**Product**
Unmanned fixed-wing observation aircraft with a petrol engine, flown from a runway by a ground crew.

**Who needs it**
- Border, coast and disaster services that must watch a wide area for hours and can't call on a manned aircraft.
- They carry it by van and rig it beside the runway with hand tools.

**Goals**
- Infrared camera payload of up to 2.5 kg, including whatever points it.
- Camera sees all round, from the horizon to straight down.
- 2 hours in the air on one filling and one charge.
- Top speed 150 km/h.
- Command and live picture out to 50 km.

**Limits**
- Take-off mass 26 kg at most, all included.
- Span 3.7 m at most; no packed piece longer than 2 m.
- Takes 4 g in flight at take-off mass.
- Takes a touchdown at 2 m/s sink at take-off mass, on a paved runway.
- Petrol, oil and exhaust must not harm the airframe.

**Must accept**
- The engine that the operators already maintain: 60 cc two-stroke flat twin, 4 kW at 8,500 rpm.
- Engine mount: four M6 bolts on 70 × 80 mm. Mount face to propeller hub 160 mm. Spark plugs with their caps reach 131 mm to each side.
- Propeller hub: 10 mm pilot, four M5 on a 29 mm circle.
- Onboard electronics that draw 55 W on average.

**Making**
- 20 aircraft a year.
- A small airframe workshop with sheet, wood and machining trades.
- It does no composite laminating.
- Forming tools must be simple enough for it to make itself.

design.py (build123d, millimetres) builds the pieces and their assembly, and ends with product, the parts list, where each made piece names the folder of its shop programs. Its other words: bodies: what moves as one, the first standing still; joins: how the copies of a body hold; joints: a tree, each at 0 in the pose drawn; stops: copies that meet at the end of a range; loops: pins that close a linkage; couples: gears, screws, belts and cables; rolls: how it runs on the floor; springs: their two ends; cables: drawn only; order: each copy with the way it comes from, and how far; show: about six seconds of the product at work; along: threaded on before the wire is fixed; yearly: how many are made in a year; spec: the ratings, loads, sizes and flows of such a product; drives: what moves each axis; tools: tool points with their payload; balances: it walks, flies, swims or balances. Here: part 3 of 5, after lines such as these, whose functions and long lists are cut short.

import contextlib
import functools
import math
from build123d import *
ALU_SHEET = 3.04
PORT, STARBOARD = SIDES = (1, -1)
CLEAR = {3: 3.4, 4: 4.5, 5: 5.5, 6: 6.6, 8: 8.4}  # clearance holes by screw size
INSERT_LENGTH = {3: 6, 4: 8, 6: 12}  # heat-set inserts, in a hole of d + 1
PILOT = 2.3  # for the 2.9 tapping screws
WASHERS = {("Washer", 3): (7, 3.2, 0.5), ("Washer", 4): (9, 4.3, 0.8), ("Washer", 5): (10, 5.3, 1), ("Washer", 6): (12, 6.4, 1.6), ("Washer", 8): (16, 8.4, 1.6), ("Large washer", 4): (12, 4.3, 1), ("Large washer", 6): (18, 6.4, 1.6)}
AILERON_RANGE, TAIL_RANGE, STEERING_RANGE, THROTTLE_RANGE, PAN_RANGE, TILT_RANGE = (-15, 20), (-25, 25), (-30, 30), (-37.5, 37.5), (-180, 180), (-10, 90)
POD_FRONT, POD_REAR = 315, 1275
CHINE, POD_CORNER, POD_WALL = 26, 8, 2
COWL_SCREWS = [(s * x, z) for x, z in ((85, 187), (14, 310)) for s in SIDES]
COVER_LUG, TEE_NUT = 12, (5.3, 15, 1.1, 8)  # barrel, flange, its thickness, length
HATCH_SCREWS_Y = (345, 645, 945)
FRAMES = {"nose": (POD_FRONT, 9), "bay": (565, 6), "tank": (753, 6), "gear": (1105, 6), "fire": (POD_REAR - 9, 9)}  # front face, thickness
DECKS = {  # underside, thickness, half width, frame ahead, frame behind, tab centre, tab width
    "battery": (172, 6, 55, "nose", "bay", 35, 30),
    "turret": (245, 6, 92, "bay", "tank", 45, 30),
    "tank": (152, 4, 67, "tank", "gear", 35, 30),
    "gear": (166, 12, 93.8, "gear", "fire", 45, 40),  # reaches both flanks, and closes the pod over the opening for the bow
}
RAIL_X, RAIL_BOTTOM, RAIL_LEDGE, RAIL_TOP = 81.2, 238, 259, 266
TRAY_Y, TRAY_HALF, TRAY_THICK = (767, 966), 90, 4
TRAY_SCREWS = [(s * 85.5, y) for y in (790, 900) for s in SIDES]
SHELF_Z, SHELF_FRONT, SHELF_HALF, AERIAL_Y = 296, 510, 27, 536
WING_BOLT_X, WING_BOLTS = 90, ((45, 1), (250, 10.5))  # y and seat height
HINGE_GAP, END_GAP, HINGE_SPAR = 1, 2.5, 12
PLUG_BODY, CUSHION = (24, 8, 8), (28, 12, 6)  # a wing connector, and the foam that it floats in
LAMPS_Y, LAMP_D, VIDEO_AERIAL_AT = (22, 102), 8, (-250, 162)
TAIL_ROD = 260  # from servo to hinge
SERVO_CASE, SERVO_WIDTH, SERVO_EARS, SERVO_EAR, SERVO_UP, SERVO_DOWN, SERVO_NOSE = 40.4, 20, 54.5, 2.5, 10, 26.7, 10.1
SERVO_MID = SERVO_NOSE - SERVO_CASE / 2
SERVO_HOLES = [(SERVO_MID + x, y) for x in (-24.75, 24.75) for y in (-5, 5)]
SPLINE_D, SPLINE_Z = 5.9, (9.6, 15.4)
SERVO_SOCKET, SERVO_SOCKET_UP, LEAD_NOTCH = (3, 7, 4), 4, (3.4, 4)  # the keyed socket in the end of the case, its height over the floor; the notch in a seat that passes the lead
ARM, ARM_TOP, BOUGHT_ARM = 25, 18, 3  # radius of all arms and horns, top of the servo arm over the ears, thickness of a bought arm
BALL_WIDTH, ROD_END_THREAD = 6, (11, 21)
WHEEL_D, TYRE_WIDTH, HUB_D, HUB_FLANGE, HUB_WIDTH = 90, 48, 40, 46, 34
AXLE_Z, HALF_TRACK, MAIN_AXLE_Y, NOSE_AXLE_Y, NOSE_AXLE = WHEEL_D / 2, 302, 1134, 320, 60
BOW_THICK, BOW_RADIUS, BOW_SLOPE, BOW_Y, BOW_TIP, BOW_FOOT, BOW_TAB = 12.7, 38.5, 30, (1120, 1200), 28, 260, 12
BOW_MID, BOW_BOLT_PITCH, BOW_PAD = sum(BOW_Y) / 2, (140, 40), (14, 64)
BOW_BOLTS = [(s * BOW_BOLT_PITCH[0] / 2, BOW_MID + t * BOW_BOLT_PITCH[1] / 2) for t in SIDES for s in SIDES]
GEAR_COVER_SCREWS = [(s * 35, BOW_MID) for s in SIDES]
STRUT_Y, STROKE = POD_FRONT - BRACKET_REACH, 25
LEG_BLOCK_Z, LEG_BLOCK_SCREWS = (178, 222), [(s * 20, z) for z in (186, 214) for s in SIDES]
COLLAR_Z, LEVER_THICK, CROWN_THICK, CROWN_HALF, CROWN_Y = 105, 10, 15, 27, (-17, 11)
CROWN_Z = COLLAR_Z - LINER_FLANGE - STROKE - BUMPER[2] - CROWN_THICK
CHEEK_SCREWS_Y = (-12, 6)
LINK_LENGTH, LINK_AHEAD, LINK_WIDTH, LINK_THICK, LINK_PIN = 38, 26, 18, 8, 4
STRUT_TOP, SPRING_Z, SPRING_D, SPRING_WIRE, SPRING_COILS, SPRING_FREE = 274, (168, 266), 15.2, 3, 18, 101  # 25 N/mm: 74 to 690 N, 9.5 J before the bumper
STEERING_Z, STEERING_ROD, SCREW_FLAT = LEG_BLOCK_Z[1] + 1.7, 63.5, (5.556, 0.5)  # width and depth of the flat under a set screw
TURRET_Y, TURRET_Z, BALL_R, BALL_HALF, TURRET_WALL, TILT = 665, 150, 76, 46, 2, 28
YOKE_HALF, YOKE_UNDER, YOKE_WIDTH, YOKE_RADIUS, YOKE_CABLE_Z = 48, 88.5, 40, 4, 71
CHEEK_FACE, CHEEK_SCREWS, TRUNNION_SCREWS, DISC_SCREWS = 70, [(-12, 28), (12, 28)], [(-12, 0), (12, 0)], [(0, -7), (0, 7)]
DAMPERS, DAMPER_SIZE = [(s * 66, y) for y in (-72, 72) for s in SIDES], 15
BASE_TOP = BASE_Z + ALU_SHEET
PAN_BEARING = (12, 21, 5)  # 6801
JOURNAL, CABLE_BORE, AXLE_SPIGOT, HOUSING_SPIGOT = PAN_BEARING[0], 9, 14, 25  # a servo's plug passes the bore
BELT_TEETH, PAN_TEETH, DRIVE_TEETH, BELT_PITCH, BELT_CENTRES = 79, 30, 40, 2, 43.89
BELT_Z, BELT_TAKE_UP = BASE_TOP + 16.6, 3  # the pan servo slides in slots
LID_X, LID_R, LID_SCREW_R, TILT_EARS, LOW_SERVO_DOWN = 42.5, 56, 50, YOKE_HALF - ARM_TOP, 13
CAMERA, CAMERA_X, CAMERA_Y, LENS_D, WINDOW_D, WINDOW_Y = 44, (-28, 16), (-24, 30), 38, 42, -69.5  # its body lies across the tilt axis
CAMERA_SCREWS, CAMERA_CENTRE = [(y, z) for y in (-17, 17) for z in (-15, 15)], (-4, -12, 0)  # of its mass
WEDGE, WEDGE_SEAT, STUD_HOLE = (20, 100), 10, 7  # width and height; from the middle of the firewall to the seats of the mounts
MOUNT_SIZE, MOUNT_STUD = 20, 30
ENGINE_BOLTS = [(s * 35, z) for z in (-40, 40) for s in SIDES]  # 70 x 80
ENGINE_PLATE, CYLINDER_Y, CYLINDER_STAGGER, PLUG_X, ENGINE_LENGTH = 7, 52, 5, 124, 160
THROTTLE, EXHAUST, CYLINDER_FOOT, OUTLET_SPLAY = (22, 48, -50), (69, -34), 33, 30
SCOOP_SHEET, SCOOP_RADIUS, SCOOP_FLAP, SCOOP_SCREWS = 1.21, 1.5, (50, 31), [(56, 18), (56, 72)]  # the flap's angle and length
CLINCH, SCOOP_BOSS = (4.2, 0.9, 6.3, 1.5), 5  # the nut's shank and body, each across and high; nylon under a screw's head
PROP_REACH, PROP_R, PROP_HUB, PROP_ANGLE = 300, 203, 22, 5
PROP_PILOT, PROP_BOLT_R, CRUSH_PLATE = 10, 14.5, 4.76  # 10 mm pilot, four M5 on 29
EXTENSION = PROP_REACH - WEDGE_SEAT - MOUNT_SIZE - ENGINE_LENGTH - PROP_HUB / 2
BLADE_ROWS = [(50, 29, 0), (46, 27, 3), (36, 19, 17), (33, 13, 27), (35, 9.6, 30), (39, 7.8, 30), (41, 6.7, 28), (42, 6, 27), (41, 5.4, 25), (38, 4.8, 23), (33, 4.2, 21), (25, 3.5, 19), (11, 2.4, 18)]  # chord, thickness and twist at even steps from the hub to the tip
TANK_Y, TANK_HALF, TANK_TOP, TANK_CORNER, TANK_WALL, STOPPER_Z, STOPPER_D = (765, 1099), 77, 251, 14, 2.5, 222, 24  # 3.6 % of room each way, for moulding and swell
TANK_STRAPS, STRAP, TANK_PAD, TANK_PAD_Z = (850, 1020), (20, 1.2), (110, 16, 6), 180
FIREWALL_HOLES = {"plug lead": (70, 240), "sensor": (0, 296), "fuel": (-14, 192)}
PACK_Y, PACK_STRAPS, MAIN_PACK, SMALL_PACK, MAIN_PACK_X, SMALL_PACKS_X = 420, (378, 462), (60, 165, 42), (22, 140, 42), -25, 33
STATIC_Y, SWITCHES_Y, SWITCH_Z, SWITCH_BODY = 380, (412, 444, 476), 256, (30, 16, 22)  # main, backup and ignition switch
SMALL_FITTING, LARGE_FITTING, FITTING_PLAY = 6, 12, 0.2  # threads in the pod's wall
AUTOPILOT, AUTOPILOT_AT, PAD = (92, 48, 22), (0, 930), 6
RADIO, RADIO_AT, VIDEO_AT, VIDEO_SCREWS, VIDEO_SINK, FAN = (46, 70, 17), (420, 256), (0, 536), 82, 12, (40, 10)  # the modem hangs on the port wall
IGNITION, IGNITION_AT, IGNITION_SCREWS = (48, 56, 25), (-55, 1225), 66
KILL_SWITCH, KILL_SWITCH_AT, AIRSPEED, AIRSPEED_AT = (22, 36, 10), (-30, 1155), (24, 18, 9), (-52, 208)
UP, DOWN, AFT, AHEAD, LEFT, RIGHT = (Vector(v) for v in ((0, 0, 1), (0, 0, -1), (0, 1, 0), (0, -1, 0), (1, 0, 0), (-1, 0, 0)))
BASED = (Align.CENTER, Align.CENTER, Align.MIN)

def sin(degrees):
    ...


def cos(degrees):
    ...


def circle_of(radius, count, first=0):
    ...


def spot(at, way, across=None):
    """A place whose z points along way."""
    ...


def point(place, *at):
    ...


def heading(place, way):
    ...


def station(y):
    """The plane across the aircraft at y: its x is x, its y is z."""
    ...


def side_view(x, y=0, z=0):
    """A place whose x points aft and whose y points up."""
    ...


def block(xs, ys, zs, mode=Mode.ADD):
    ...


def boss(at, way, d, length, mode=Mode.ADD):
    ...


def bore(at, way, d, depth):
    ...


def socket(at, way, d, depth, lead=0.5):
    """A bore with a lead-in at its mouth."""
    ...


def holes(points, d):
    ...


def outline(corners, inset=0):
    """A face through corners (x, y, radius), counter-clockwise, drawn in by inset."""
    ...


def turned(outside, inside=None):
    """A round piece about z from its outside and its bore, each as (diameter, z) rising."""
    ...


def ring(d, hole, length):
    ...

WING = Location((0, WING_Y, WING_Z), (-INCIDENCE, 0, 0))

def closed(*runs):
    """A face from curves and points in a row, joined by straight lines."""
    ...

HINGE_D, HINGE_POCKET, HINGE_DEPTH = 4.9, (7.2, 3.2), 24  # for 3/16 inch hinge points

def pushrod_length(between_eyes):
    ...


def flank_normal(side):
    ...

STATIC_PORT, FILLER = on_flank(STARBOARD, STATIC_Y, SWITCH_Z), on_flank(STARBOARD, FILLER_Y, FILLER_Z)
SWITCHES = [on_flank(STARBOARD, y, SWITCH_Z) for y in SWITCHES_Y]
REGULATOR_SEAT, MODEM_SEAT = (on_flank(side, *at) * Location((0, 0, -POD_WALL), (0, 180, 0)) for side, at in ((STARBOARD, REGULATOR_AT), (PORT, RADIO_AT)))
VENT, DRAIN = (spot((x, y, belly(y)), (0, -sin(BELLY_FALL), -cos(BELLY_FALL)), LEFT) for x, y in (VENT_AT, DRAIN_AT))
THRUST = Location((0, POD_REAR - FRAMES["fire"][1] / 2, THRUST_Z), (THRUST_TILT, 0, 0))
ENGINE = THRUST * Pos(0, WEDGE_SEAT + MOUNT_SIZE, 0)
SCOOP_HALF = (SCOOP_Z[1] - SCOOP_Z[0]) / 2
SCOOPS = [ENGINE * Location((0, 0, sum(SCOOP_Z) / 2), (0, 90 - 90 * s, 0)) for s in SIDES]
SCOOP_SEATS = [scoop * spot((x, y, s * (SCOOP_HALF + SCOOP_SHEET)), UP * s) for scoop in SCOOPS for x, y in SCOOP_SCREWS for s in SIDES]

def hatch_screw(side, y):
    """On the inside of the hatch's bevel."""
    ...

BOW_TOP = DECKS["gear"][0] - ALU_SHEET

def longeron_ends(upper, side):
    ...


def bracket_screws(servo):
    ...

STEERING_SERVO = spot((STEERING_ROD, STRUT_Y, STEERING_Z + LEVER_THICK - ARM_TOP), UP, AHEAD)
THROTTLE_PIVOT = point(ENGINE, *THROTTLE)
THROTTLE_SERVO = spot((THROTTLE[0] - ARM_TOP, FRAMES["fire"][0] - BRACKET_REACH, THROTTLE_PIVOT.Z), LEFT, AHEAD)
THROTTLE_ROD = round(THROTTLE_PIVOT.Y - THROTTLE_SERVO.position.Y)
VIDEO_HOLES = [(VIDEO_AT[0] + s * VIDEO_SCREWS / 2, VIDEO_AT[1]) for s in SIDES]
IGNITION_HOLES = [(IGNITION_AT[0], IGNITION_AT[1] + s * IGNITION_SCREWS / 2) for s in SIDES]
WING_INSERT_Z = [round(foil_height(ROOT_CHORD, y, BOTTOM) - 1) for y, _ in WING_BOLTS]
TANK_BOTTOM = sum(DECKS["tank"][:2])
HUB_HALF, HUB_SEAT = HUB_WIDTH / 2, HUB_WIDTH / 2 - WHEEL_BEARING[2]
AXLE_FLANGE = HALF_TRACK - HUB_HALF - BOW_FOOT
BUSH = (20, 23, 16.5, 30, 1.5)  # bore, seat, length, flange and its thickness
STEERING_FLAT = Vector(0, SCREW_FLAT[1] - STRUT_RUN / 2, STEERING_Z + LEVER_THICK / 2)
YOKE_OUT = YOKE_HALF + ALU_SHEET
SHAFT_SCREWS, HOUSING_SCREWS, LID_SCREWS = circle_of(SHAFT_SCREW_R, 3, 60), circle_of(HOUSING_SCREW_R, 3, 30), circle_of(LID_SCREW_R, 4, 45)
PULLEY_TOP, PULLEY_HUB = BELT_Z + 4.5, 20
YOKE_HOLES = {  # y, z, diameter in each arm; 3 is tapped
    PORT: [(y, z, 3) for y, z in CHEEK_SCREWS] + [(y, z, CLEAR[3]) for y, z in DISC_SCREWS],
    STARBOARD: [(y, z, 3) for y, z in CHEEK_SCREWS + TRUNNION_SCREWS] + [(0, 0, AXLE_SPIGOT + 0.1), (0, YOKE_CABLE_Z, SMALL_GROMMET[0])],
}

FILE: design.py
def make_yoke():
    with BuildPart() as part:
        with BuildSketch(Plane.XZ):
            inside = [(-YOKE_HALF, -50, 0), (YOKE_HALF, -50, 0), (YOKE_HALF, YOKE_UNDER, YOKE_RADIUS), (-YOKE_HALF, YOKE_UNDER, YOKE_RADIUS)]
            add(outline(inside, -ALU_SHEET))
            add(outline(inside), mode=Mode.SUBTRACT)
            Rectangle(200, 200, align=(Align.CENTER, Align.MIN), mode=Mode.INTERSECT)
        extrude(amount=YOKE_WIDTH / 2, both=True)
        for s in SIDES:
            boss((s * YOKE_HALF, 0, 0), LEFT * s, YOKE_WIDTH, ALU_SHEET)
            for y, z, d in YOKE_HOLES[s]:
                bore((s * YOKE_HALF, y, z), LEFT * s, d, ALU_SHEET)
        for x, y, d in [(0, 0, AXLE_SPIGOT + 0.1)] + [(x, y, CLEAR[3]) for x, y in SHAFT_SCREWS]:
            bore((x, y, YOKE_UNDER), UP, d, ALU_SHEET)
    return part.part


def ball(radius):
    with BuildPart() as part:
        Sphere(radius, rotation=(0, 90, 0))
    return part.part


def make_turret_cheek():
    rim = BALL_HALF + 1
    with BuildPart() as room:
        add(ball(BALL_R - TURRET_WALL))
        block((0, CHEEK_FACE - TURRET_WALL), (-BALL_R, BALL_R), (-BALL_R, BALL_R), Mode.INTERSECT)
        for y, z in CHEEK_SCREWS:
            bore((YOKE_OUT, y, z), LEFT, 10, BALL_R)
    with BuildPart() as part:
        add(ball(BALL_R))
        block((rim, CHEEK_FACE), (-BALL_R, BALL_R), (-BALL_R, BALL_R), Mode.INTERSECT)
        add(room.part, mode=Mode.SUBTRACT)
        block((0, YOKE_OUT + 0.3), (-YOKE_WIDTH / 2 - 0.3, YOKE_WIDTH / 2 + 0.3), (40, BALL_R), Mode.SUBTRACT)
        block((0, YOKE_OUT + 14), (-4.5, 4.5), (34, BALL_R), Mode.SUBTRACT)  # way for the lead
        for y, z in CHEEK_SCREWS:
            bore((0, y, z), LEFT, CLEAR[3], BALL_R)
            bore((YOKE_OUT + 3, y, z), LEFT, 6.5, BALL_R)
    return part.part


def make_camera_shell():  # looks along -y
    inner = BALL_HALF - TURRET_WALL
    with BuildPart() as room:
        add(ball(BALL_R - TURRET_WALL))
        block((-inner, LID_X - 2), (WINDOW_Y + 1.2, BALL_R), (-BALL_R, BALL_R), Mode.INTERSECT)
    with BuildPart() as part:
        add(ball(BALL_R))
        block((-BALL_HALF, BALL_HALF), (WINDOW_Y - 2.5, BALL_R), (-BALL_R, BALL_R), Mode.INTERSECT)
        add(room.part, mode=Mode.SUBTRACT)
        bore((0, 0, 0), LEFT, 2 * LID_R, BALL_R)
        socket((BALL_HALF, 0, 0), RIGHT, 2 * LID_R + 4.4, BALL_HALF - LID_X, 0.3)
        for y, z in LID_SCREWS:
            with BuildSketch(Plane.YZ.offset(LID_X)):
                with Locations(Location((y * 1.1, z * 1.1), math.degrees(math.atan2(z, y)))):
                    SlotCenterToCenter(10, 8)
            extrude(amount=-9)
            socket((LID_X, y, z), RIGHT, PILOT, 9, 0.3)
        boss((-inner, 0, 0), LEFT, PAN_BEARING[1] + 6, 5)
        bore((-BALL_HALF, 0, 0), LEFT, PAN_BEARING[1] - 2, 10)
        socket((-BALL_HALF, 0, 0), LEFT, PAN_BEARING[1], PAN_BEARING[2], 0.4)
        for y, z in CAMERA_SCREWS:
            boss((-inner, y, z), LEFT, 11, inner + CAMERA_X[0])
            bore((-BALL_HALF, y, z), LEFT, CLEAR[3], BALL_HALF)
            bore((-BALL_HALF, y, z), LEFT, 6.5, BALL_HALF + CAMERA_X[0] - 4)
        bore((0, 0, 0), AHEAD, LENS_D + 0.6, BALL_R)
        bore((0, WINDOW_Y, 0), AHEAD, WINDOW_D + 0.3, 5)
    return part.part


TILT_SERVO = spot((TILT_EARS, 0, 0), LEFT, AHEAD)


def make_shell_lid():  # carries the tilt servo
    posts = TILT_EARS + SERVO_EAR
    with BuildPart() as part:
        with BuildSketch(Plane.YZ.offset(LID_X)):
            Circle(LID_R + 2)
            holes([(0, 0)], 22)
            holes(LID_SCREWS, 3.2)
        extrude(amount=TURRET_WALL)
        for s in SIDES:
            block((posts, LID_X), (s * (SERVO_CASE / 2 + 0.3) - SERVO_MID, s * 29 - SERVO_MID), (-10, 10))
        for along, across in SERVO_HOLES:
            socket((posts, -along, across), LEFT, PILOT, 9, 0.3)
    return part.part


# ---------------------------------------------------------------- propeller

PROP_BOLTS, EXTENSION_BOLTS = circle_of(PROP_BOLT_R, 4, 45), circle_of(PROP_BOLT_R, 4)
EXTENSION_WEB, EXTENSION_THREAD = 22, 16
PROP_EXTENSION = [(41, 0), (42, 0.5), (42, EXTENSION - 0.5), (41, EXTENSION), (PROP_PILOT - 0.05, EXTENSION), (PROP_PILOT - 0.05, EXTENSION + 14.5), (PROP_PILOT - 1, EXTENSION + 15)]


def blade_section(side, radius, chord, thick, twist, full):
    """Across a blade at a radius: an aerofoil if full is 0, a rounded block if it is 1; the cambered back faces -z."""
    points = []
    for k in range(0, 361, 15):
        a = k if side == PORT else 180 - k
        f = (1 - cos(a)) / 2
        foil = Vector(chord * (f - 0.45), thick * (0.16 + sin(a) * (1 - 0.42 * (2 * f - 1)) * (0.46 - 0.16 * sin(a))))
        hub = Vector(-chord / 2 * math.copysign(abs(cos(a)) ** 0.75, cos(a)), thick / 2 * math.copysign(abs(sin(a)) ** 0.75, sin(a)))
        p = (foil * (1 - full) + hub * full).rotate(Axis.Z, twist)
        points.append(Vector(side * radius, side * p.X, p.Y - 1.4 * (1 - full)))
    return closed(*[Edge.make_spline(half, parameters=list(range(13))) for half in (points[:13], points[12:])])


@functools.cache
def propeller_blank():
    rows = [(PROP_R * k / (len(BLADE_ROWS) - 1), *row, (1, 0.95, 0.55, 0.15, 0)[min(k, 4)]) for k, row in enumerate(BLADE_ROWS)]
    with BuildPart() as part:
        loft([blade_section(STARBOARD, *row) for row in rows[:0:-1]] + [blade_section(PORT, *row) for row in rows])
        for way in (UP, DOWN):
            split(bisect_by=Plane(origin=way * (-PROP_HUB / 2), z_dir=way))
    return part.part


def make_propeller():
    with BuildPart() as part:
        add(propeller_blank())
        for x, y, d in [(0, 0, PROP_PILOT)] + [(x, y, CLEAR[5]) for x, y in PROP_BOLTS]:
            bore((x, y, -PROP_HUB), UP, d, 2 * PROP_HUB)
    return part.part


def make_prop_extension():
    with BuildPart() as part:
        add(turned(PROP_EXTENSION))
        socket((0, 0, 0), UP, PROP_PILOT, 12)
        for x, y in EXTENSION_BOLTS:
            bore((x, y, 0), UP, CLEAR[5], EXTENSION)
            bore((x, y, EXTENSION_WEB), UP, 9.5, EXTENSION)
        for x, y in PROP_BOLTS:
            bore((x, y, EXTENSION), DOWN, 5, EXTENSION_THREAD)
    return part.part


def make_crush_plate():
    with BuildPart() as part:
        with BuildSketch():
            Circle(21)
            holes(PROP_BOLTS, CLEAR[5])
        extrude(amount=CRUSH_PLATE)
    return part.part


# ---------------------------------------------------------------- bought parts

CAP_HEADS = {3: (5.5, 2.5), 4: (7, 3), 5: (8.5, 4), 6: (10, 5)}  # head, key
BUTTON_HEADS = {3: (5.7, 2), 4: (7.6, 2.5), 5: (9.5, 3)}
NUTS = {3: (5.5, 2.4, 4), 4: (7, 3.2, 5), 6: (10, 5.2, 7), 8: (13, 6.8, 9.2)}  # across flats, hexagon, with the locking ring
FINE_NUT, PAN_NUT = (14, 2), (18, 6)  # M12 x 0.75: across flats, thickness


def keyed(profile, key, depth):
    with BuildPart() as part:
        add(turned(profile))
        with BuildSketch(Plane.XY.offset(profile[-1][1])):
            RegularPolygon(key / 2, 6, major_radius=False)
        extrude(amount=-depth, mode=Mode.SUBTRACT)
    return part.part


def shank(d, length):
    return [(0.77 * d, -length), (d, 0.12 * d - length), (d, 0)]


def cap_screw(d, length):
    head, key = CAP_HEADS[d]
    return keyed(shank(d, length) + [(head, 0), (head, 0.9 * d), (0.9 * head, d)], key, 0.55 * d)


def button_screw(d, length):
    head, key = BUTTON_HEADS[d]
    return keyed(shank(d, length) + [(head, 0), (head, 0.08 * d), (0.9 * head, 0.22 * d), (0.7 * head, 0.42 * d), (0.42 * head, 0.55 * d)], key, 0.35 * d)


def set_screw(d, length):
    return keyed(shank(d, length), d / 2, 0.4 * length)


def shoulder_screw(d, length, thread, thread_length, head, height):
    return keyed(shank(thread, thread_length) + [(d - 0.02, 0), (d - 0.02, length), (head, length), (head, length + height)], d / 2, height / 2)


def tapping_screw(d, length):
    with BuildPart() as part:
        add(turned([(0.2 * d, -length), (d, 0.8 * d - length), (d, 0), (1.9 * d, 0), (1.9 * d, 0.48 * d), (1.25 * d, 0.83 * d)]))
        with Locations((0, 0, 0.83 * d)):
            Box(d, 0.2 * d, 0.9 * d, mode=Mode.SUBTRACT)
            Box(0.2 * d, d, 0.9 * d, mode=Mode.SUBTRACT)
    return part.part


def hexagon(flats, height, hole):
    with BuildPart() as part:
        with BuildSketch():
            RegularPolygon(flats / 2, 6, major_radius=False)
            holes([(0, 0)], hole)
        extrude(amount=height)
    return part.part


def lock_nut(d):
    flats, height, overall = NUTS[d]
    with BuildPart() as part:
        add(hexagon(flats, height, d))
        add(turned([(0.94 * flats, height), (0.8 * flats, overall)], [(d, height), (d, overall)]))
    return part.part


def insert(d):
    return turned([(d + 1, -INSERT_LENGTH[d]), (d + 1, 0)], [(d, -INSERT_LENGTH[d]), (d, 0)])


def make_tee_nut():  # M4 x 8; its four prongs in the wood are left off
    flange, thick, length = TEE_NUT[1:]
    return turned([(TEE_NUT[0], thick - length), (TEE_NUT[0], 0), (flange, 0), (flange, thick)], [(4, thick - length), (4, thick)])


def inner_ring(size):
    return ring(size[0] + 0.32 * (size[1] - size[0]), size[0], size[2])


def outer_ring(size):
    d, outside, width = size
    shield, race = d + 0.32 * (outside - d) + 0.1, d + 0.72 * (outside - d)
    return turned([(outside, 0), (outside, width)], [(race, 0), (race, 0.3), (shield, 0.3), (shield, width - 0.3), (race, width - 0.3), (race, width)])


def make_flanged_bush():
    hole, seat, length, flange, thick = BUSH
    return turned([(seat - 0.9, thick - length), (seat, thick + 0.8 - length), (seat, 0), (flange, 0), (flange, thick)], [(hole, thick - length), (hole, thick)])


def mount_plate(size, thread, stud=0):
    """One end of a rubber mount, with a stud or a closed tapped bush."""
    with BuildPart() as part:
        Cylinder(size / 2 - 0.3, size / 10, align=BASED)
        if stud:
            add(turned(shank(thread, stud)))
        else:
            Cylinder(0.78 * thread, thread + 1, align=BASED)
            bore((0, 0, 0), UP, thread, thread)
    return part.part


def mount_rubber(size, thread):
    with BuildPart() as part:
        boss((0, 0, size / 10), UP, size, 0.8 * size)
        bore((0, 0, size), DOWN, 1.56 * thread, thread + 1)
    return part.part


def make_servo_case(down=SERVO_DOWN):
    with BuildPart() as part:
        with BuildSketch(Plane.XY.offset(-down)):
            with Locations((SERVO_MID, 0)):
                RectangleRounded(SERVO_CASE, SERVO_WIDTH, 1)
        extrude(amount=down + SERVO_UP)
        with BuildSketch():
            with Locations((SERVO_MID, 0)):
                RectangleRounded(SERVO_EARS, SERVO_WIDTH, 1.6)
            holes(SERVO_HOLES, 3.2)  # with their eyelets
        extrude(amount=SERVO_EAR)
        boss((0, 0, SERVO_UP), UP, 13, 1.6)
        boss((-8, 0, SERVO_UP), UP, 10, 1.6)
        bore((0, 0, SPLINE_Z[0]), UP, SPLINE_D + 0.1, 3)
        with Locations((SERVO_NOSE, 0, SERVO_SOCKET_UP - down)):
            Box(*SERVO_SOCKET, align=(Align.MAX, Align.CENTER, Align.CENTER), mode=Mode.SUBTRACT)
    return part.part


def make_servo_spline():
    with BuildPart() as part:
        boss((0, 0, SPLINE_Z[0]), UP, SPLINE_D, SPLINE_Z[1] - SPLINE_Z[0])
        bore((0, 0, SPLINE_Z[1]), DOWN, 3, 4.8)
    return part.part


def servo_output(shape, tapped):
    with BuildPart() as part:
        boss((0, 0, SPLINE_Z[0]), UP, SPLINE_D, 3)
        boss((0, 0, 12.1), UP, 9, 3)
        with BuildSketch(Plane.XY.offset(ARM_TOP)):
            add(shape)
            holes(tapped, 3)
        extrude(amount=-BOUGHT_ARM)
        bore((0, 0, ARM_TOP), DOWN, 5.6, 1)  # the arm's screw, sunk
    return part.part


def make_servo_arm():
    return servo_output(outline([(-6, -6.5, 5.5), (ARM + 4, -3.6, 3.4), (ARM + 4, 3.6, 3.4), (-6, 6.5, 5.5)]), [(ARM, 0)])


def make_servo_saver():  # its arm turns against a C-spring when the runway knocks the wheel aside
    with BuildPart() as part:
        add(make_servo_arm())
        add(turned([(19, ARM_TOP - 1), (19, ARM_TOP + 7)], [(6, ARM_TOP - 1), (6, ARM_TOP + 7)]))
    return part.part


def make_servo_disc():
    return servo_output(Face(Wire.make_circle(10)), DISC_SCREWS)


def make_rod_end():  # the ball's bore lies along z, the shank along x
    with BuildPart() as part:
        Cylinder(6, 4.5)
        add(spot((0, 0, 0), LEFT) * turned([(4.2, 5), (4.2, 7), (6.5, ROD_END_THREAD[0]), (6.5, ROD_END_THREAD[1])]))
        with BuildSketch(Plane.YZ.offset(ROD_END_THREAD[1])):
            RegularPolygon(3.5, 6, major_radius=False)
        extrude(amount=-3)
        bore((ROD_END_THREAD[0], 0, 0), LEFT, 3, 20)
        Sphere(4, mode=Mode.SUBTRACT)
    return part.part


def make_rod_end_ball():
    with BuildPart() as part:
        Sphere(3.97)
        Box(10, 10, BALL_WIDTH, mode=Mode.INTERSECT)
        Cylinder(1.5, 10, mode=Mode.SUBTRACT)
    return part.part


def make_hinge_fork():  # the pin lies along x, the fixed shank along -y
    with BuildPart() as part:
        boss((-2.4, 0, 0), LEFT, 4.8, 4.8)
        block((-2.4, 2.4), (-4, 0), (-2.4, 2.4))
        boss((0, 3, 0), AHEAD, 4.8, 8, Mode.INTERSECT)
        boss((0, -3, 0), AHEAD, 4.8, HINGE_SPAR - 2)
        block((-0.85, 0.85), (-2.6, 3), (-3, 3), Mode.SUBTRACT)
        boss((-1, 0, 0), LEFT, 1.5, 2)
    return part.part

def make_hinge_tongue():
    with BuildPart() as part:
        boss((-0.8, 0, 0), LEFT, 4.4, 1.6)
        block((-0.8, 0.8), (0, 4), (-1.5, 1.5))
        boss((0, HINGE_POCKET[1], 0), AFT, 4.8, HINGE_DEPTH - HINGE_POCKET[1] - 1)
        bore((-1, 0, 0), LEFT, 1.56, 2)
    return part.part


PLUG_PINS = [(2.4 * (k - 2.5), y) for k in range(6) for y in (-1.5, 1.5)]
GUIDE_PINS = [(-9.4, 2.4), (9.4, 3)]  # place and diameter: they key the plug, and centre it before its contacts meet


def make_wing_plug():
    with BuildPart() as part:
        Box(*PLUG_BODY, align=(Align.CENTER, Align.CENTER, Align.MAX))
        for x, y in PLUG_PINS:
            add(Pos(x, y, 0) * turned([(1, 0), (1, 3.5), (0.4, 4)]))
        for x, d in GUIDE_PINS:
            add(Pos(x, 0, 0) * turned([(d, 0), (d, 5), (0.6, 7.5)]))
    return part.part


def make_wing_socket():
    with BuildPart() as part:
        Box(*PLUG_BODY, align=BASED)
        for x, y in PLUG_PINS:
            socket((x, y, 0), UP, 1.2, 5, 0.3)
        for x, d in GUIDE_PINS:
            socket((x, 0, 0), UP, d + 0.1, PLUG_BODY[2], 0.6)
    return part.part


def make_lamp():
    return turned([(LAMP_D, -12), (LAMP_D, 0), (LAMP_D + 2, 0), (LAMP_D + 2, 0.6), (LAMP_D - 1, 1.6), (3, 2.2)])


def make_tyre():
    half, bead, rim, bed = TYRE_WIDTH / 2, HUB_HALF - 2, HUB_FLANGE / 2 + 0.5, 0.97 * HUB_D / 2  # stretched onto the rim
    with BuildPart() as part:
        with BuildSketch(Plane.XZ):
            add(outline([(bed, -bead), (rim, -bead), (rim + 2, -half, 3), (WHEEL_D / 2, -half, 15), (WHEEL_D / 2, half, 15), (rim + 2, half, 3), (rim, bead), (bed, bead)]))
        revolve(axis=Axis.Z)
    return part.part


def pitch_radius(teeth):
    return teeth * BELT_PITCH / (2 * math.pi)


def pulley(teeth):
    """The toothed part and flanges of a GT2 pulley, about the middle of the belt."""
    tip = pitch_radius(teeth) - 0.254
    with BuildPart() as part:
        with BuildSketch():
            Circle(tip)
            holes(circle_of(tip - 0.15, teeth), 1.25)
        extrude(amount=3.5, both=True)
        for s in SIDES:
            boss((0, 0, s * 3.5), UP * s, 2 * tip + 3.4, 1)
    return part.part


def make_pan_pulley():
    with BuildPart() as part:
        add(pulley(PAN_TEETH))
        boss((0, 0, -4.5), DOWN, PULLEY_HUB, 7)
        Cylinder(JOURNAL / 2, 30, mode=Mode.SUBTRACT)
        bore((0, 0, -8), AHEAD, 4, PULLEY_HUB)
    return part.part


def make_drive_pulley():
    seat = BASE_TOP + SPLINE_Z[1] - BELT_Z
    with BuildPart() as part:
        add(pulley(DRIVE_TEETH))
        bore((0, 0, seat), DOWN, SPLINE_D, 5)
        bore((0, 0, seat), UP, CLEAR[3], 10)
        bore((0, 0, seat + 2), UP, 8, 10)
    return part.part


def make_belt():  # the pan pulley lies at the origin, the servo's along x
    small, large = pitch_radius(PAN_TEETH), pitch_radius(DRIVE_TEETH)
    lean = math.degrees(math.asin((large - small) / BELT_CENTRES))

    def loop(off):
        a, b = Vector(-sin(lean), cos(lean)) * (small + off), Vector(BELT_CENTRES, 0) + Vector(-sin(lean), cos(lean)) * (large + off)
        return closed(Edge.make_three_point_arc(a, (-small - off, 0), (a.X, -a.Y)), Edge.make_three_point_arc((b.X, -b.Y), (BELT_CENTRES + large + off, 0), b))

    with BuildPart() as part:
        with BuildSketch():
            add(loop(0.38))
            add(loop(-0.254), mode=Mode.SUBTRACT)
            free = [Vector(-sin(lean), cos(lean)) * (small - 0.4) + Vector(cos(lean), sin(lean)) * BELT_PITCH * k for k in range(3, 19)]
            with Locations(*[(p.X, s * p.Y) for p in free for s in SIDES]):  # the teeth that lie in the pulleys are left off
                Circle(0.55)
        extrude(amount=3, both=True)
    return part.part


def make_camera():
    with BuildPart() as part:
        block(CAMERA_X, CAMERA_Y, (-CAMERA / 2, CAMERA / 2))
        fillet(part.edges().filter_by(Axis.Y), 2)
        boss((0, CAMERA_Y[0], 0), AHEAD, LENS_D - 8, 16)
        boss((0, CAMERA_Y[0] - 16, 0), AHEAD, LENS_D, CAMERA_Y[0] - WINDOW_Y - 18)
        for y, z in CAMERA_SCREWS:
            bore((CAMERA_X[0], y, z), LEFT, 3, 6)
    return part.part


def cylinder_y(side):
    return CYLINDER_Y + side * CYLINDER_STAGGER


def make_engine():  # crankcase, carburettor and mount; y along the crank
    with BuildPart() as part:
        with BuildSketch(station(ENGINE_PLATE)):
            RectangleRounded(56, 60, 8)
            for x, z in ENGINE_BOLTS[:2]:
                SlotCenterToCenter(2 * math.hypot(x, z), 18, rotation=math.degrees(math.atan2(z, x)))
            holes(ENGINE_BOLTS, CLEAR[6])
        extrude(amount=ENGINE_PLATE)
        with BuildSketch(station(88)):
            RectangleRounded(54, 56, 12)
        extrude(amount=88 - ENGINE_PLATE)
        with Locations(spot((0, 88, 0), AFT)):
            Cone(24, 18, ENGINE_LENGTH - 106, align=BASED)
        block((-6, 6), (ENGINE_LENGTH - 34, ENGINE_LENGTH - 20), (15, 26))  # Hall sensor
        for s in SIDES:
            with BuildSketch(Plane.YZ.offset(s * 26)):
                with Locations((cylinder_y(s), 0)):
                    RectangleRounded(50, 50, 9)
            extrude(amount=s * (CYLINDER_FOOT - 26))
        with BuildSketch(Plane.XY.offset(-27)):
            with Locations((0, THROTTLE[1])):
                RectangleRounded(32, 38, 4)
        extrude(amount=-36)
        boss((0, THROTTLE[1], -63), DOWN, 26, 10)
        bore((0, THROTTLE[1], -73), UP, 18, 14)
        boss((-8, THROTTLE[1], -56), AHEAD, 4, 27)  # fuel inlet
        bore((20, THROTTLE[1], THROTTLE[2]), RIGHT, 5.06, 30)
        bore((0, ENGINE_LENGTH, 0), AHEAD, 17.06, 110)
    return part.part


def make_cylinder():  # with its fins, plug cap and exhaust port; x along its bore
    with BuildPart() as part:
        boss((CYLINDER_FOOT, 0, 0), LEFT, 40, 108 - CYLINDER_FOOT)
        for k in range(11):
            with BuildSketch(Plane.YZ.offset(44 + 6 * k)):
                RectangleRounded(*[min(46 + 3 * k, 58)] * 2, 9)
            extrude(amount=2)
        boss((100, 0, 0), LEFT, 14, PLUG_X - 93)
        boss((PLUG_X, 0, 0), DOWN, 11, 16)
        block((EXHAUST[0] - 13, EXHAUST[0] + 13), (-16, 16), (EXHAUST[1], -15))
    return part.part


@functools.cache
def make_silencer():  # its inlet face is the origin; it blows aft and outboard, behind the plug lead
    way, root = Vector(sin(OUTLET_SPLAY), cos(OUTLET_SPLAY)), Vector(8, 18, -17)
    with BuildPart() as part:
        with BuildSketch(station(30)):
            with Locations((0, -17)):
                RectangleRounded(48, 34, 10)
        extrude(amount=60)
        boss(root, way, 15, 48)
        bore(root + way * 48, -way, 12, 26)
    return part.part


def make_crankshaft():
    with BuildPart() as part:
        add(turned([(17, -108), (17, -17), (34, -17), (42, -12), (42, 0), (PROP_PILOT - 0.03, 0), (PROP_PILOT - 0.03, 9.5), (PROP_PILOT - 1, 10)]))
        for x, y in EXTENSION_BOLTS:
            bore((x, y, 0), DOWN, 5, 11)
    return part.part


def make_throttle_lever():  # z along its spindle, 0 at the lever's outer face
    with BuildPart() as part:
        with BuildSketch():
            add(outline([(-6, -6, 5), (ARM + 4, -4, 3.5), (ARM + 4, 4, 3.5), (-6, 6, 5)]))
            holes([(ARM, 0)], 3)
        extrude(amount=-BOUGHT_ARM)
        boss((0, 0, -BOUGHT_ARM), DOWN, 5, 28)
        boss((0, 0, -BOUGHT_ARM), DOWN, 9, 2.9)
    return part.part


STOPPER_TUBES = circle_of(6, 3, -90)  # feed, filler, vent


def make_tank_stopper():  # swelled to 10 % over the hole; its screw and plates are left off
    with BuildPart() as part:
        add(turned([(STOPPER_D - 2, -12), (1.1 * STOPPER_D, -8), (1.1 * STOPPER_D, 0), (STOPPER_D + 6, 0), (STOPPER_D + 6, 3)]))
        for x, y in STOPPER_TUBES:
            boss((x, y, -22), UP, 4, 38)
            bore((x, y, -22), UP, 3, 38)
    return part.part


def make_clunk():
    return turned([(4, 0), (4, 6), (14, 6), (14, 26)], [(3, 0), (3, 26)])


def make_fuel_nipple():
    return turned([(4, -18), (4, -8), (SMALL_FITTING, -8), (SMALL_FITTING, 0), (11, 0), (11, 2), (4, 2), (4, 7)], [(2.5, -18), (2.5, 7)])


def make_fuelling_valve():  # the sprung poppet inside is left off
    return turned([(4, -26), (4, -18), (10, -18), (10, -8), (LARGE_FITTING, -8), (LARGE_FITTING, 0), (17, 0), (17, 2), (4, 2), (4, 7)], [(2.5, -26), (2.5, 7)])


def make_clinch_nut():
    shank, deep, body, high = CLINCH
    return turned([(shank, -deep), (shank, 0), (body, 0), (body, high)], [(3, -deep), (3, high)])


def make_filler_cap():  # stretched onto the nipple
    return turned([(7, 2), (7, 9), (5, 10)], [(3.5, 2), (3.5, 7.5), (0, 7.5), (0, 10)])


def make_static_port():
    return turned([(4, -18), (4, -8), (6, -8), (6, 0), (11, 0), (9, 1)], [(1.5, -18), (1.5, 1)])


def make_switch():  # its lever must be pulled out before it moves
    with BuildPart() as part:
        with Locations((0, 0, -POD_WALL)):
            Box(*SWITCH_BODY, align=(Align.CENTER, Align.CENTER, Align.MAX))
        boss((0, 0, -POD_WALL), UP, LARGE_FITTING, 11)
        with Locations(Location((0, 0, 8), (0, 5, 0))):
            add(turned([(4, 0), (4, 4), (8, 6), (8, 15), (6, 17)]))
    return part.part


def case(size, screws=0, hole=CLEAR[3]):
    """A bought box of electronics or cells, with two ears if it is screwed down."""
    with BuildPart() as part:
        with BuildSketch():
            RectangleRounded(*size[:2], 3)
        extrude(amount=size[2])
        chamfer(part.faces().sort_by(Axis.Z)[-1].edges(), 0.8)
        if screws:
            with BuildSketch():
                RectangleRounded(16, screws + 9, 3)
                holes([(0, s * screws / 2) for s in SIDES], hole)
            extrude(amount=2)
    return part.part


def make_video_transmitter():  # its fan blows down into the fins; the blades are left off
    (size, thick), top = FAN, RADIO[2] + VIDEO_SINK
    with BuildPart() as part:
        add(case(RADIO, VIDEO_SCREWS))
        with Locations(Pos(0, 0, RADIO[2])), GridLocations(4, 0, 11, 1):
            Box(1, size + 8, VIDEO_SINK, align=BASED)
        with BuildSketch(Plane.XY.offset(top)):
            RectangleRounded(size + 1, size + 1, 3)
            Circle(size / 2 - 1, mode=Mode.SUBTRACT)
            Circle(size / 4)
        extrude(amount=thick)
    return part.part


def make_autopilot():
    with BuildPart() as part:
        add(case(AUTOPILOT))
        block((-19, 19), (-19, 19), (AUTOPILOT[2], AUTOPILOT[2] + 14))  # sensor cube
        for s in SIDES:  # rows of keyed sockets
            for y in (-16, -8, 0, 8, 16):
                block((s * 26, s * 42), (y - 2.5, y + 2.5), (AUTOPILOT[2] - 3, AUTOPILOT[2]), Mode.SUBTRACT)
    return part.part


def grommet(size, panel):
    hole, inside = size
    return turned([(hole + 4, -1.5), (hole + 4, 0), (hole, 0), (hole, panel), (hole + 4, panel), (hole + 4, panel + 1.5)], [(inside, -1.5), (inside, panel + 1.5)])


def make_whip():
    return turned([(5, -95), (8, -90), (8, 0), (11, 0), (11, 3)])


def make_satellite_aerial():
    return turned([(50, 0), (50, 9), (42, 14)])


def threaded_rod(d, length):
    return turned([(0.77 * d, -length), (d, 0.12 * d - length), (d, 0)])


def dowel_pin(d, length):
    return turned([(0.8 * d, 0), (d, 0.1 * d), (d, length - 0.1 * d), (0.8 * d, length)])


def strap(half, zs, radius=0):
    corners = [(-half, zs[0], radius), (half, zs[0], radius), (half, zs[1], radius), (-half, zs[1], radius)]
    with BuildPart() as part:
        with BuildSketch(Plane.XZ):
            add(outline(corners, -STRAP[1]))
            add(outline(corners), mode=Mode.SUBTRACT)
        extrude(amount=STRAP[0] / 2, both=True)
    return part.part


# ---------------------------------------------------------------- where each copy sits, in the order of assembly

# Screws in metal threads go in with thread locker, unless they have a lock nut.
PLACES, BODIES, JOINS, JOINTS, LOOPS, STOPS, DRIVES = {}, {"airframe": []}, [], [], [], [], []
BENCHES = [[]]  # the steps of the assembly, then those of the groups that are being built aside
HERE, HAND = Location(), {PORT: "port", STARBOARD: "starboard"}
SERVO_DRIVE = {"rated": 1, "peak": 2, "speed": 375}


def fit(name, *places, on="airframe"):
    """Adds copies of a piece to a body and gives their names."""
    count = len(PLACES.setdefault(name, []))
    PLACES[name] += [Location(p) if isinstance(p, Plane) else p for p in places]
    copies = [f"{name}-{count + k + 1}" for k in range(len(places))]
    BODIES.setdefault(on, []).extend(copies)
    return copies


def put(copies, *moves, **words):
    """One step; the moves lead from the copies' place outward."""
    way = {"path": [list(m) for m in moves]} if len(moves) > 1 else {"from": list(moves[0].normalized()), "travel": moves[0].length} if moves else {}
    BENCHES[-1].append({"put": copies, **way, **words})
    return copies


def fix(name, places, travel=30, on="airframe"):
    """Copies that come in along their own z: screws, washers, nuts and the like."""
    copies, ways = fit(name, *places, on=on), [tuple(round(v, 6) for v in heading(p, UP)) for p in places]
    for way in dict.fromkeys(ways):
        put([c for c, w in zip(copies, ways) if w == way], Vector(way) * travel)
    return copies


def taped(copies, others):
    return join("glue", copies, others)  # double-sided tape that peels off for a change


def join(kind, copies, others):
    JOINS.extend([copy, other, kind] for copy in copies for other in others)
    return copies


@contextlib.contextmanager
def aside(name):
    BENCHES.append([])
    yield [f"@{name}"]
    BENCHES[0].append({"group": name, "steps": BENCHES.pop()})


def raised(places, by):
    return [place * Pos(0, 0, by) for place in places]


def nutted(places, d, washer, on="airframe", travel=30):
    fix(f"{washer} M{d}", places, travel, on)
    fix(f"Lock nut M{d}", raised(places, WASHERS[washer, d][2]), travel, on)


def inserts(d, places, piece):
    return join("press", fix(f"Insert M{d}", places, 20), piece)  # knurled and melted in


def screwed(d, length, places, travel=30, on="airframe"):
    """Cap screws on washers."""
    fix(f"Washer M{d}", places, travel, on)
    fix(f"Screw M{d}x{length}", raised(places, WASHERS["Washer", d][2]), travel, on)


def hinge(name, on, place, axis=UP, travel=None, drive=None, **words):
    """The hinge that moves the body of the same name."""
    JOINTS.append({"name": name, "type": "hinge", "on": on, "moves": name, "at": list(place.position), "axis": list(heading(place, axis)), **({"range": list(travel)} if travel else {}), **words})
    if drive:
        DRIVES.append({"joint": name, **drive})


def bearing(size, place, inner, outer):
    return fit(f"Inner ring {size}", place, on=inner) + fit(f"Outer ring {size}", place, on=outer)


def servo(name, place, arm, *moves):
    """Screws a servo down on its ears, with its arm pointing along arm."""
    output = spot(place.position, heading(place, UP), arm)
    case, lever = ("Steering servo", "Servo saver") if name == "steering" else ("Servo", "Servo arm")
    unit = put(fit(case, place) + fit(lever, output, on=f"{name} servo"), *moves)
    fix("Tapping screw 2.9x9.5", [place * Pos(x, y, SERVO_EAR) for x, y in SERVO_HOLES])
    return unit, output


def link(name, mounted, pivot, rod, travel, axis=UP, moves=(), lever=ALU_SHEET):
    """A pushrod from a servo's arm to a lever of the same length; pivot lies on the lever's face, and a thin lever takes a lock nut."""
    unit, output = mounted
    way, eyes = heading(output, UP), [p * Pos(ARM, 0, BALL_WIDTH / 2) for p in (output * Pos(0, 0, ARM_TOP), pivot)]
    run, bodies = eyes[1].position - eyes[0].position, (f"{name} servo", name)
    with aside(f"{name} pushrod") as group:
        middle = spot(eyes[0].position + run / 2, run)
        put(fit(rod[0], middle * Pos(0, 0, rod[1]), on=f"{name} rod"))
        for eye, body, toward in zip(eyes, bodies, (run, -run)):
            fix("Nut M3", [spot(eye.position + toward.normalized() * (ROD_END_THREAD[1] + NUTS[3][1]), -toward)], 20, f"{name} rod")
            put(fit("Rod end", spot(eye.position, way, toward), on=f"{name} rod") + fit("Rod end ball", eye, on=body), toward.normalized() * -20)
    put(group, *moves or [way * 12])
    for eye, body, thick, away in zip(eyes, bodies, (BOUGHT_ARM, lever), (-run, run)):
        if thick < LEVER_THICK:
            put(fit("Lock nut M3", eye * Location((0, 0, -BALL_WIDTH / 2 - thick), (180, 0, 0)), on=body), away.normalized() * 18, way * 30)
        screwed(3, 14, [eye * Pos(0, 0, BALL_WIDTH / 2)], 15, body)
    hinge(name, "airframe", pivot, axis, travel, {"by": unit, **SERVO_DRIVE})
    hinge(f"{name} servo", "airframe", output)
    hinge(f"{name} rod", f"{name} servo", eyes[0])
    LOOPS.append({"between": [f"{name} rod", name], "at": list(eyes[1].position), "axis": list(way)})


SHORT_ROD, TAIL_PUSHROD, THROTTLE_PUSHROD = ("Threaded rod M3x40", 20), ("Tail pushrod", -pushrod_length(TAIL_ROD) / 2), ("Throttle pushrod", -pushrod_length(THROTTLE_ROD) / 2)


def hinged(name, piece, place, hinges, pivot, post, *moves):
    """Glues the horn and the hinge points into a control surface, and these into their post."""
    with aside(name) as group:
        surface, arm = put(fit(piece, place, on=name)), heading(pivot, LEFT)
        horn = spot(point(pivot, 0, 0, -ALU_SHEET / 2), heading(place, AFT).cross(arm), heading(place, AFT))
        join("glue", put(fit("Control horn", horn, on=name), arm * 40), surface)
        for x in hinges:
            tongue, fork = fit("Hinge tongue", place * Pos(x, 0, 0), on=name), fit("Hinge fork", place * Pos(x, 0, 0))
            put(join("glue", tongue, surface) + join("glue", fork, post), heading(place, AHEAD) * 30)
    put(group, *moves)


def wheel(name, place, on):
    with aside(name) as group:
        hub = put(fit("Wheel hub", place, on=name))
        join("press", fix("Tyre", [place], 60, name), hub)  # stretched over the rim and bonded
        for side in SIDES:
            if side == STARBOARD:
                put(fit("Wheel spacer", place * Pos(0, 0, -HUB_SEAT), on=on), heading(place, DOWN) * 30)
            rings = put(bearing("608", place * Pos(0, 0, HUB_SEAT if side == PORT else -HUB_HALF), on, name), heading(place, UP) * 20 * side)
            join("press", rings[1:], hub)
    hinge(name, on, place, UP if heading(place, UP).X < 0 else DOWN)
    return group


def through_wall(name, place, nut):
    """A fitting from outside, and its nut inside the pod."""
    fitting = fix(name, [place])
    fix(nut, [place * Location((0, 0, -POD_WALL), (180, 0, 0))])
    return fitting


def build_pod():
    frames, decks = {}, {}
    for name, piece in (("nose", "Nose frame"), ("bay", "Bay frame"), ("tank", "Tank frame"), ("gear", "Gear frame"), ("fire", "Firewall")):
        frames[name] = fit(piece, station(sum(FRAMES[name])))
    for name, piece in (("battery", "Battery tray"), ("turret", "Turret deck"), ("tank", "Tank floor"), ("gear", "Gear plate")):
        decks[name] = join("glue", fit(piece, Pos(0, 0, DECKS[name][0])), frames[DECKS[name][3]] + frames[DECKS[name][4]])
    with aside("battery tray") as tray:
        put(decks["battery"])
        fix("Video transmitter", [Location((*VIDEO_AT, deck_top("battery")), (0, 0, 90))])
        fix("Screw M3x12", [Pos(x, y, deck_top("battery") + 2) for x, y in VIDEO_HOLES])
        fix("Lock nut M3", [spot((x, y, DECKS["battery"][0]), DOWN) for x, y in VIDEO_HOLES])
    with aside("turret deck") as deck:
        put(decks["turret"])
        for x, y in DAMPERS:
            place = Pos(x, TURRET_Y + y, deck_top("turret"))
            put(fit("Damper stud", place) + fit("Damper rubber", place) + fit("Damper cap", place * Location((0, 0, DAMPER_SIZE), (180, 0, 0))), UP * 20)
        under = [spot((x, TURRET_Y + y, DECKS["turret"][0]), DOWN) for x, y in DAMPERS]
        fix("Washer M4", under)
        fix("Nut M4", raised(under, WASHERS["Washer", 4][2]))
    with aside("firewall") as firewall:
        face = FRAMES["fire"][0]
        put(frames["fire"])
        join("press", fix("Tee nut", [spot((x, face, z), AHEAD) for x, z in COWL_SCREWS]), frames["fire"])  # driven in by their prongs
        for turn, way in ((0, AFT), (180, AHEAD)):
            wedges = fit("Thrust wedge", *[Location(THRUST.position + LEFT * x, (turn, 0, 0)) for x, _ in ENGINE_BOLTS[:2]])
            join("glue", put(wedges, way * 20), frames["fire"])
        x, z = FIREWALL_HOLES["plug lead"]
        fix("Large grommet", [spot((s * x, face, z), AFT) for s in SIDES])
        fix("Small grommet", [spot((x, face, z), AFT) for x, z in (FIREWALL_HOLES["sensor"], FIREWALL_HOLES["fuel"])])
    put(frames["nose"])
    for copies in (tray, frames["bay"], deck, frames["tank"], decks["tank"], frames["gear"], decks["gear"], firewall):
        put(copies, AFT * 30)
    shelf = join("glue", put(fit("Aerial shelf", Pos(0, 0, SHELF_Z)), AHEAD * 10, UP * 40), frames["bay"])
    longerons, rails = {}, {}
    for side in SIDES:
        for upper in (True, False):
            front, rear = longeron_ends(upper, side)
            longerons[upper, side] = put(fit("Upper longeron" if upper else "Lower longeron", spot(front, rear - front, flank_normal(side))), flank_normal(side) * 30)
            join("glue", longerons[upper, side], [frames[n][0] for n in FRAMES if FRAMES[n][0] < rear.Y])
        with aside(f"{HAND[side]} rail") as group:
            rails[side] = put(fit(f"{HAND[side].title()} wing rail", HERE))
            inserts(3, [Pos(x, y, RAIL_LEDGE) for x, y in TRAY_SCREWS if x * side > 0], rails[side])
            inserts(6, [WING * Pos(side * WING_BOLT_X, y, z) for (y, _), z in zip(WING_BOLTS, WING_INSERT_Z)], rails[side])
        put(group, LEFT * 40 * side)
        join("glue", rails[side], frames["tank"] + frames["gear"] + frames["fire"])
    shell = put(fit("Pod shell", HERE), DOWN * 200)
    join("glue", shell, sum([*frames.values(), *longerons.values(), *rails.values()], []))
    join("glue", shell, decks["gear"])  # along both edges, on bare faces, with filled epoxy
    for name, place in (("Servo regulator", REGULATOR_SEAT), ("Radio modem", MODEM_SEAT)):
        taped(put(fit(name, place), heading(place, UP) * 14, AHEAD * (place.position.Y - PACK_Y + 60), UP * 80), shell)
    for y in HATCH_SCREWS_Y:
        for side in SIDES:
            lug = join("glue", put(fit("Hatch lug", Location((0, y, 0), (0, 0, 90 - 90 * side))), UP * 40), longerons[True, side])
            inserts(4, [hatch_screw(side, y)], lug)
    for place in SWITCHES:
        put(fit("Switch", place), heading(place, DOWN) * 42, UP * 80)
        fix("Large panel nut", [place])
    through_wall("Static port", STATIC_PORT, "Panel nut")
    through_wall("Fuel nipple", VENT, "Panel nut")
    for name, y, way in (("tank", sum(FRAMES["tank"]), AFT), ("gear", FRAMES["gear"][0], AHEAD)):
        join("glue", fix("Tank pad", [spot((0, y, TANK_PAD_Z), way, LEFT)]), frames[name])
    taped(put(fit("Airspeed sensor", spot((AIRSPEED_AT[0], sum(FRAMES["nose"]), AIRSPEED_AT[1]), AFT, LEFT)), AFT * 20, UP * 130), frames["nose"])
    taped(fix("Ignition cut-out", [Pos(*KILL_SWITCH_AT, deck_top("gear"))], 160), decks["gear"])
    taped(fix("Satellite aerial", [Pos(0, AERIAL_Y, SHELF_Z + TRAY_THICK)]), shelf)


def deck_top(name):
    return sum(DECKS[name][:2])


def build_main_gear():
    under = BOW_TOP - BOW_THICK
    put(fit("Bow pad", *[Pos(s * BOW_BOLT_PITCH[0] / 2, BOW_MID, BOW_TOP) for s in SIDES]), DOWN * 80)
    put(fit("Main bow", HERE), DOWN * 80)
    fix("Screw M6x40", [spot((x, y, under), DOWN) for x, y in BOW_BOLTS], 60)
    nutted([Pos(x, y, deck_top("gear")) for x, y in BOW_BOLTS], 6, "Large washer", travel=160)
    put(fit("Gear cover", HERE), DOWN * 60)
    fix("Screw M4x10", [spot((x, y, under - 4), DOWN) for x, y in GEAR_COVER_SCREWS], 50)
    for side in SIDES:
        axle = spot((side * BOW_FOOT, MAIN_AXLE_Y, AXLE_Z), LEFT * side)
        fix("Main axle", [axle])
        nutted([axle * Location((0, 0, -BOW_THICK), (180, 0, 0))], 8, "Washer")
        put(wheel(f"{HAND[side]} wheel", axle * Pos(0, 0, AXLE_FLANGE + HUB_HALF), "airframe"), LEFT * 60 * side)
        nutted([axle * Pos(0, 0, AXLE_FLANGE + HUB_WIDTH)], 6, "Washer")


def bracket(name, place, frame_thick, arm):
    """A servo on its bracket, screwed to a frame from the other side."""
    with aside(f"{name} servo") as group:
        holder = put(fit("Servo bracket", place))
        seats = [spot(p, AFT) for p in bracket_screws(place)]
        inserts(4, seats, holder)
        mounted = servo(name, place, arm, heading(place, UP) * 40)
    put(group, AHEAD * 20, UP * 140)
    screwed(4, 16, raised(seats, frame_thick))
    return mounted


STRUT = Pos(0, STRUT_Y, 0)
UPPER_PIN, LOWER_PIN = (Vector(0, STRUT_Y - LINK_AHEAD, z) for z in (COLLAR_Z + LEVER_THICK / 2, CROWN_Z + CROWN_THICK / 2))
KNEE = (UPPER_PIN + LOWER_PIN) / 2 + AHEAD * math.sqrt(LINK_LENGTH**2 - ((UPPER_PIN - LOWER_PIN).length / 2) ** 2)


def build_nose_gear():
    with aside("fork") as fork:
        crown = put(fit("Fork crown", STRUT * Pos(0, 0, CROWN_Z), on="fork"))
        join("press", fix("Strut piston", [STRUT], on="fork"), crown)
        bumper = join("glue", fix("Strut bumper", [STRUT * Pos(0, 0, CROWN_Z + CROWN_THICK)], 100, "fork"), crown)
        for side in SIDES:
            put(fit("Fork cheek", side_view(side * (CROWN_HALF + ALU_SHEET / 2) - ALU_SHEET / 2, STRUT_Y), on="fork"), LEFT * 20 * side)
            fix("Screw M4x10", [spot((side * (CROWN_HALF + ALU_SHEET), STRUT_Y + y, LOWER_PIN.Z), LEFT * side) for y in CHEEK_SCREWS_Y], on="fork")
        axle = spot((0, NOSE_AXLE_Y, AXLE_Z), LEFT)
        put(wheel("nose wheel", axle, "fork"), AFT * 80)
        put(fit("Fork spacer", *[axle * Pos(0, 0, z) for z in (HUB_HALF, -CROWN_HALF)], on="fork"), DOWN * 60)
        fix("Nose axle", [axle * Pos(0, 0, CROWN_HALF + ALU_SHEET - NOSE_AXLE)], 70, "fork")
        nutted([spot(point(axle, 0, 0, -CROWN_HALF - ALU_SHEET), RIGHT)], 6, "Washer", "fork")
    with aside("strut") as strut:
        outer = put(fit("Strut tube", STRUT, on="steering"))
        join("press", put(fit("Strut collar", STRUT * Pos(0, 0, COLLAR_Z), on="steering"), DOWN * 20), outer)
        spring = put(fit("Strut spring", STRUT * Pos(0, 0, SPRING_Z[0]), on="steering"), DOWN * 170)
        guide = join("press", put(fit("Strut liner", STRUT, on="steering"), DOWN * 70), outer)
        put(fork, DOWN * 70)
        stop = fix("Screw M5x120", [STRUT * Pos(0, 0, STRUT_TOP)], 130, "fork")  # sets the leg's length and clamps nothing; thread locker holds it
        links = {}
        for name, pin, body in (("upper link", UPPER_PIN, "steering"), ("lower link", LOWER_PIN, "fork")):
            along = (KNEE - pin).normalized()
            flat = spot(pin, along.cross(LEFT), along) * Pos(0, 0, -LINK_THICK / 2)
            links[name] = put(fit(name.capitalize(), flat, on=name), (along if body == "steering" else heading(flat, DOWN)) * 30)
            hinge(name, body, spot(pin, LEFT))
        for name, pin in (("upper link", UPPER_PIN), ("lower link", LOWER_PIN), ("lower link", KNEE)):
            join("press", fix("Link pin", [spot(pin + RIGHT * LINK_WIDTH / 2, LEFT)], on=name), links[name])
    with aside("leg block") as group:
        holder = put(fit("Leg block", STRUT * Pos(0, 0, LEG_BLOCK_Z[0])))
        join("press", fix("Flanged bush", [spot((0, STRUT_Y, z), way) for z, way in zip(LEG_BLOCK_Z, (DOWN, UP))]), holder)
    put(group, AHEAD * 30)
    screwed(5, 20, [spot((x, sum(FRAMES["nose"]), z), AFT) for x, z in LEG_BLOCK_SCREWS])
    put(strut, DOWN * 120)
    fix("Steering arm", [STRUT * Location((0, 0, STEERING_Z), (0, 0, 180))], 70, "steering")
    fix("Set screw M4x8", [STRUT * spot(STEERING_FLAT + AHEAD * 8, AHEAD)], 12, "steering")  # 0.6 N m and thread locker: it holds 4.5 N m, and the tube's wall stays round
    mounted = bracket("steering", STEERING_SERVO, FRAMES["nose"][1], AFT)
    link("steering", mounted, spot((0, STRUT_Y, STEERING_Z + LEVER_THICK), UP, AFT), SHORT_ROD, STEERING_RANGE, lever=LEVER_THICK)
    JOINTS.append({"name": "strut", "type": "slide", "on": "steering", "moves": "fork", "at": [0, STRUT_Y, COLLAR_Z], "axis": list(UP), "range": [0, STROKE]})
    STOPS.extend([{"joint": "strut", "at": 0, "between": stop + outer}, {"joint": "strut", "at": STROKE, "between": bumper + guide}])
    LOOPS.append({"between": ["upper link", "lower link"], "at": list(KNEE), "axis": list(LEFT)})
    return spring


ENGINE_AFT = heading(ENGINE, AFT)
HUB_FACE = ENGINE * spot((0, ENGINE_LENGTH, 0), AFT, LEFT) * Rot(0, 0, PROP_ANGLE)
STOPPER = spot((0, TANK_Y[1], STOPPER_Z), AFT, RIGHT)
CLUNK = spot((0, TANK_Y[1] - 110, TANK_BOTTOM + TANK_WALL + 7), AHEAD)


def build_power_plant():
    valve = through_wall("Fuelling valve", FILLER, "Large panel nut")
    join("press", fix("Filler cap", [FILLER]), valve)
    with aside("tank") as group:
        tank = put(fit("Tank", HERE))
        put(fit("Fuel clunk", CLUNK), UP * (STOPPER_Z - CLUNK.position.Z), AFT * 160)
        join("press", fix("Tank stopper", [STOPPER]), tank)  # goes in slack and is swelled by its screw
    put(group, UP * 180)
    join("tie", put(fit("Tank strap", *[Pos(0, y, 0) for y in TANK_STRAPS]), in_place="tied"), tank)  # closed by hook and loop
    fix("Ignition unit", [Pos(*IGNITION_AT, deck_top("gear"))], 160)
    fix("Tapping screw 3.5x13", [Pos(x, y, deck_top("gear") + 2) for x, y in IGNITION_HOLES], 160)
    seats = [THRUST * spot((x, WEDGE_SEAT, z), AFT) for x, z in ENGINE_BOLTS]
    for place in seats:
        put(fit("Mount stud", place) + fit("Mount rubber", place) + fit("Mount cap", place * Location((0, 0, MOUNT_SIZE), (180, 0, 0))), ENGINE_AFT * 40)
    nutted([place * Location((0, 0, -2 * WEDGE_SEAT), (180, 0, 0)) for place in seats], 6, "Large washer")
    mounted = bracket("throttle", THROTTLE_SERVO, FRAMES["fire"][1], DOWN)
    lever = spot(THROTTLE_PIVOT, LEFT, DOWN)
    engine, crank = fit("Engine", ENGINE), fit("Crankshaft", HUB_FACE, on="propeller")
    bores = [ENGINE * Location((0, cylinder_y(s), 0), (0, 0, 90 - 90 * s)) for s in SIDES]
    silencers = [fit(name, ENGINE * Pos(s * EXHAUST[0], cylinder_y(s), EXHAUST[1]))[0] for s, name in zip(SIDES, ("Silencer", "Starboard silencer"))]
    put(engine + crank + fit("Cylinder", *bores) + silencers + fit("Throttle lever", lever, on="throttle"), ENGINE_AFT * 40)
    screwed(6, 14, raised(seats, MOUNT_SIZE + ENGINE_PLATE))
    link("throttle", mounted, lever, THROTTLE_PUSHROD, THROTTLE_RANGE, moves=(LEFT, AFT * 220), lever=BOUGHT_ARM)
    with aside("cowl") as cowl:
        put(fit("Cowl", HERE))
        for side, place in zip(SIDES, SCOOPS):
            with aside(f"{HAND[side]} scoop") as group:
                scoop = put(fit("Scoop", place))
                join("press", fix("Clinch nut", [place * spot((x, y, s * SCOOP_HALF), DOWN * s) for x, y in SCOOP_SCREWS for s in SIDES], 10), scoop)
            put(group, LEFT * 70 * side)
        fix("Button screw M3x8", raised(SCOOP_SEATS, SCOOP_BOSS), 80)
    put(cowl, ENGINE_AFT * 220)
    fix("Screw M4x20", [spot((x, POD_REAR + COVER_LUG, z), AFT) for x, z in COWL_SCREWS], 200)
    fix("Propeller extension", [HUB_FACE], on="propeller")
    fix("Screw M5x30", [HUB_FACE * Pos(x, y, EXTENSION_WEB) for x, y in EXTENSION_BOLTS], 100, "propeller")
    fix("Propeller", [HUB_FACE * Pos(0, 0, EXTENSION + PROP_HUB / 2)], on="propeller")
    fix("Crush plate", [HUB_FACE * Pos(0, 0, EXTENSION + PROP_HUB)], on="propeller")
    fix("Screw M5x40", [HUB_FACE * Pos(x, y, EXTENSION + PROP_HUB + CRUSH_PLATE) for x, y in PROP_BOLTS], 50, "propeller")
    hinge("propeller", "airframe", HUB_FACE, DOWN, drive={"by": engine + crank, "rated": 5, "peak": 5.6, "speed": 6 * 8500})
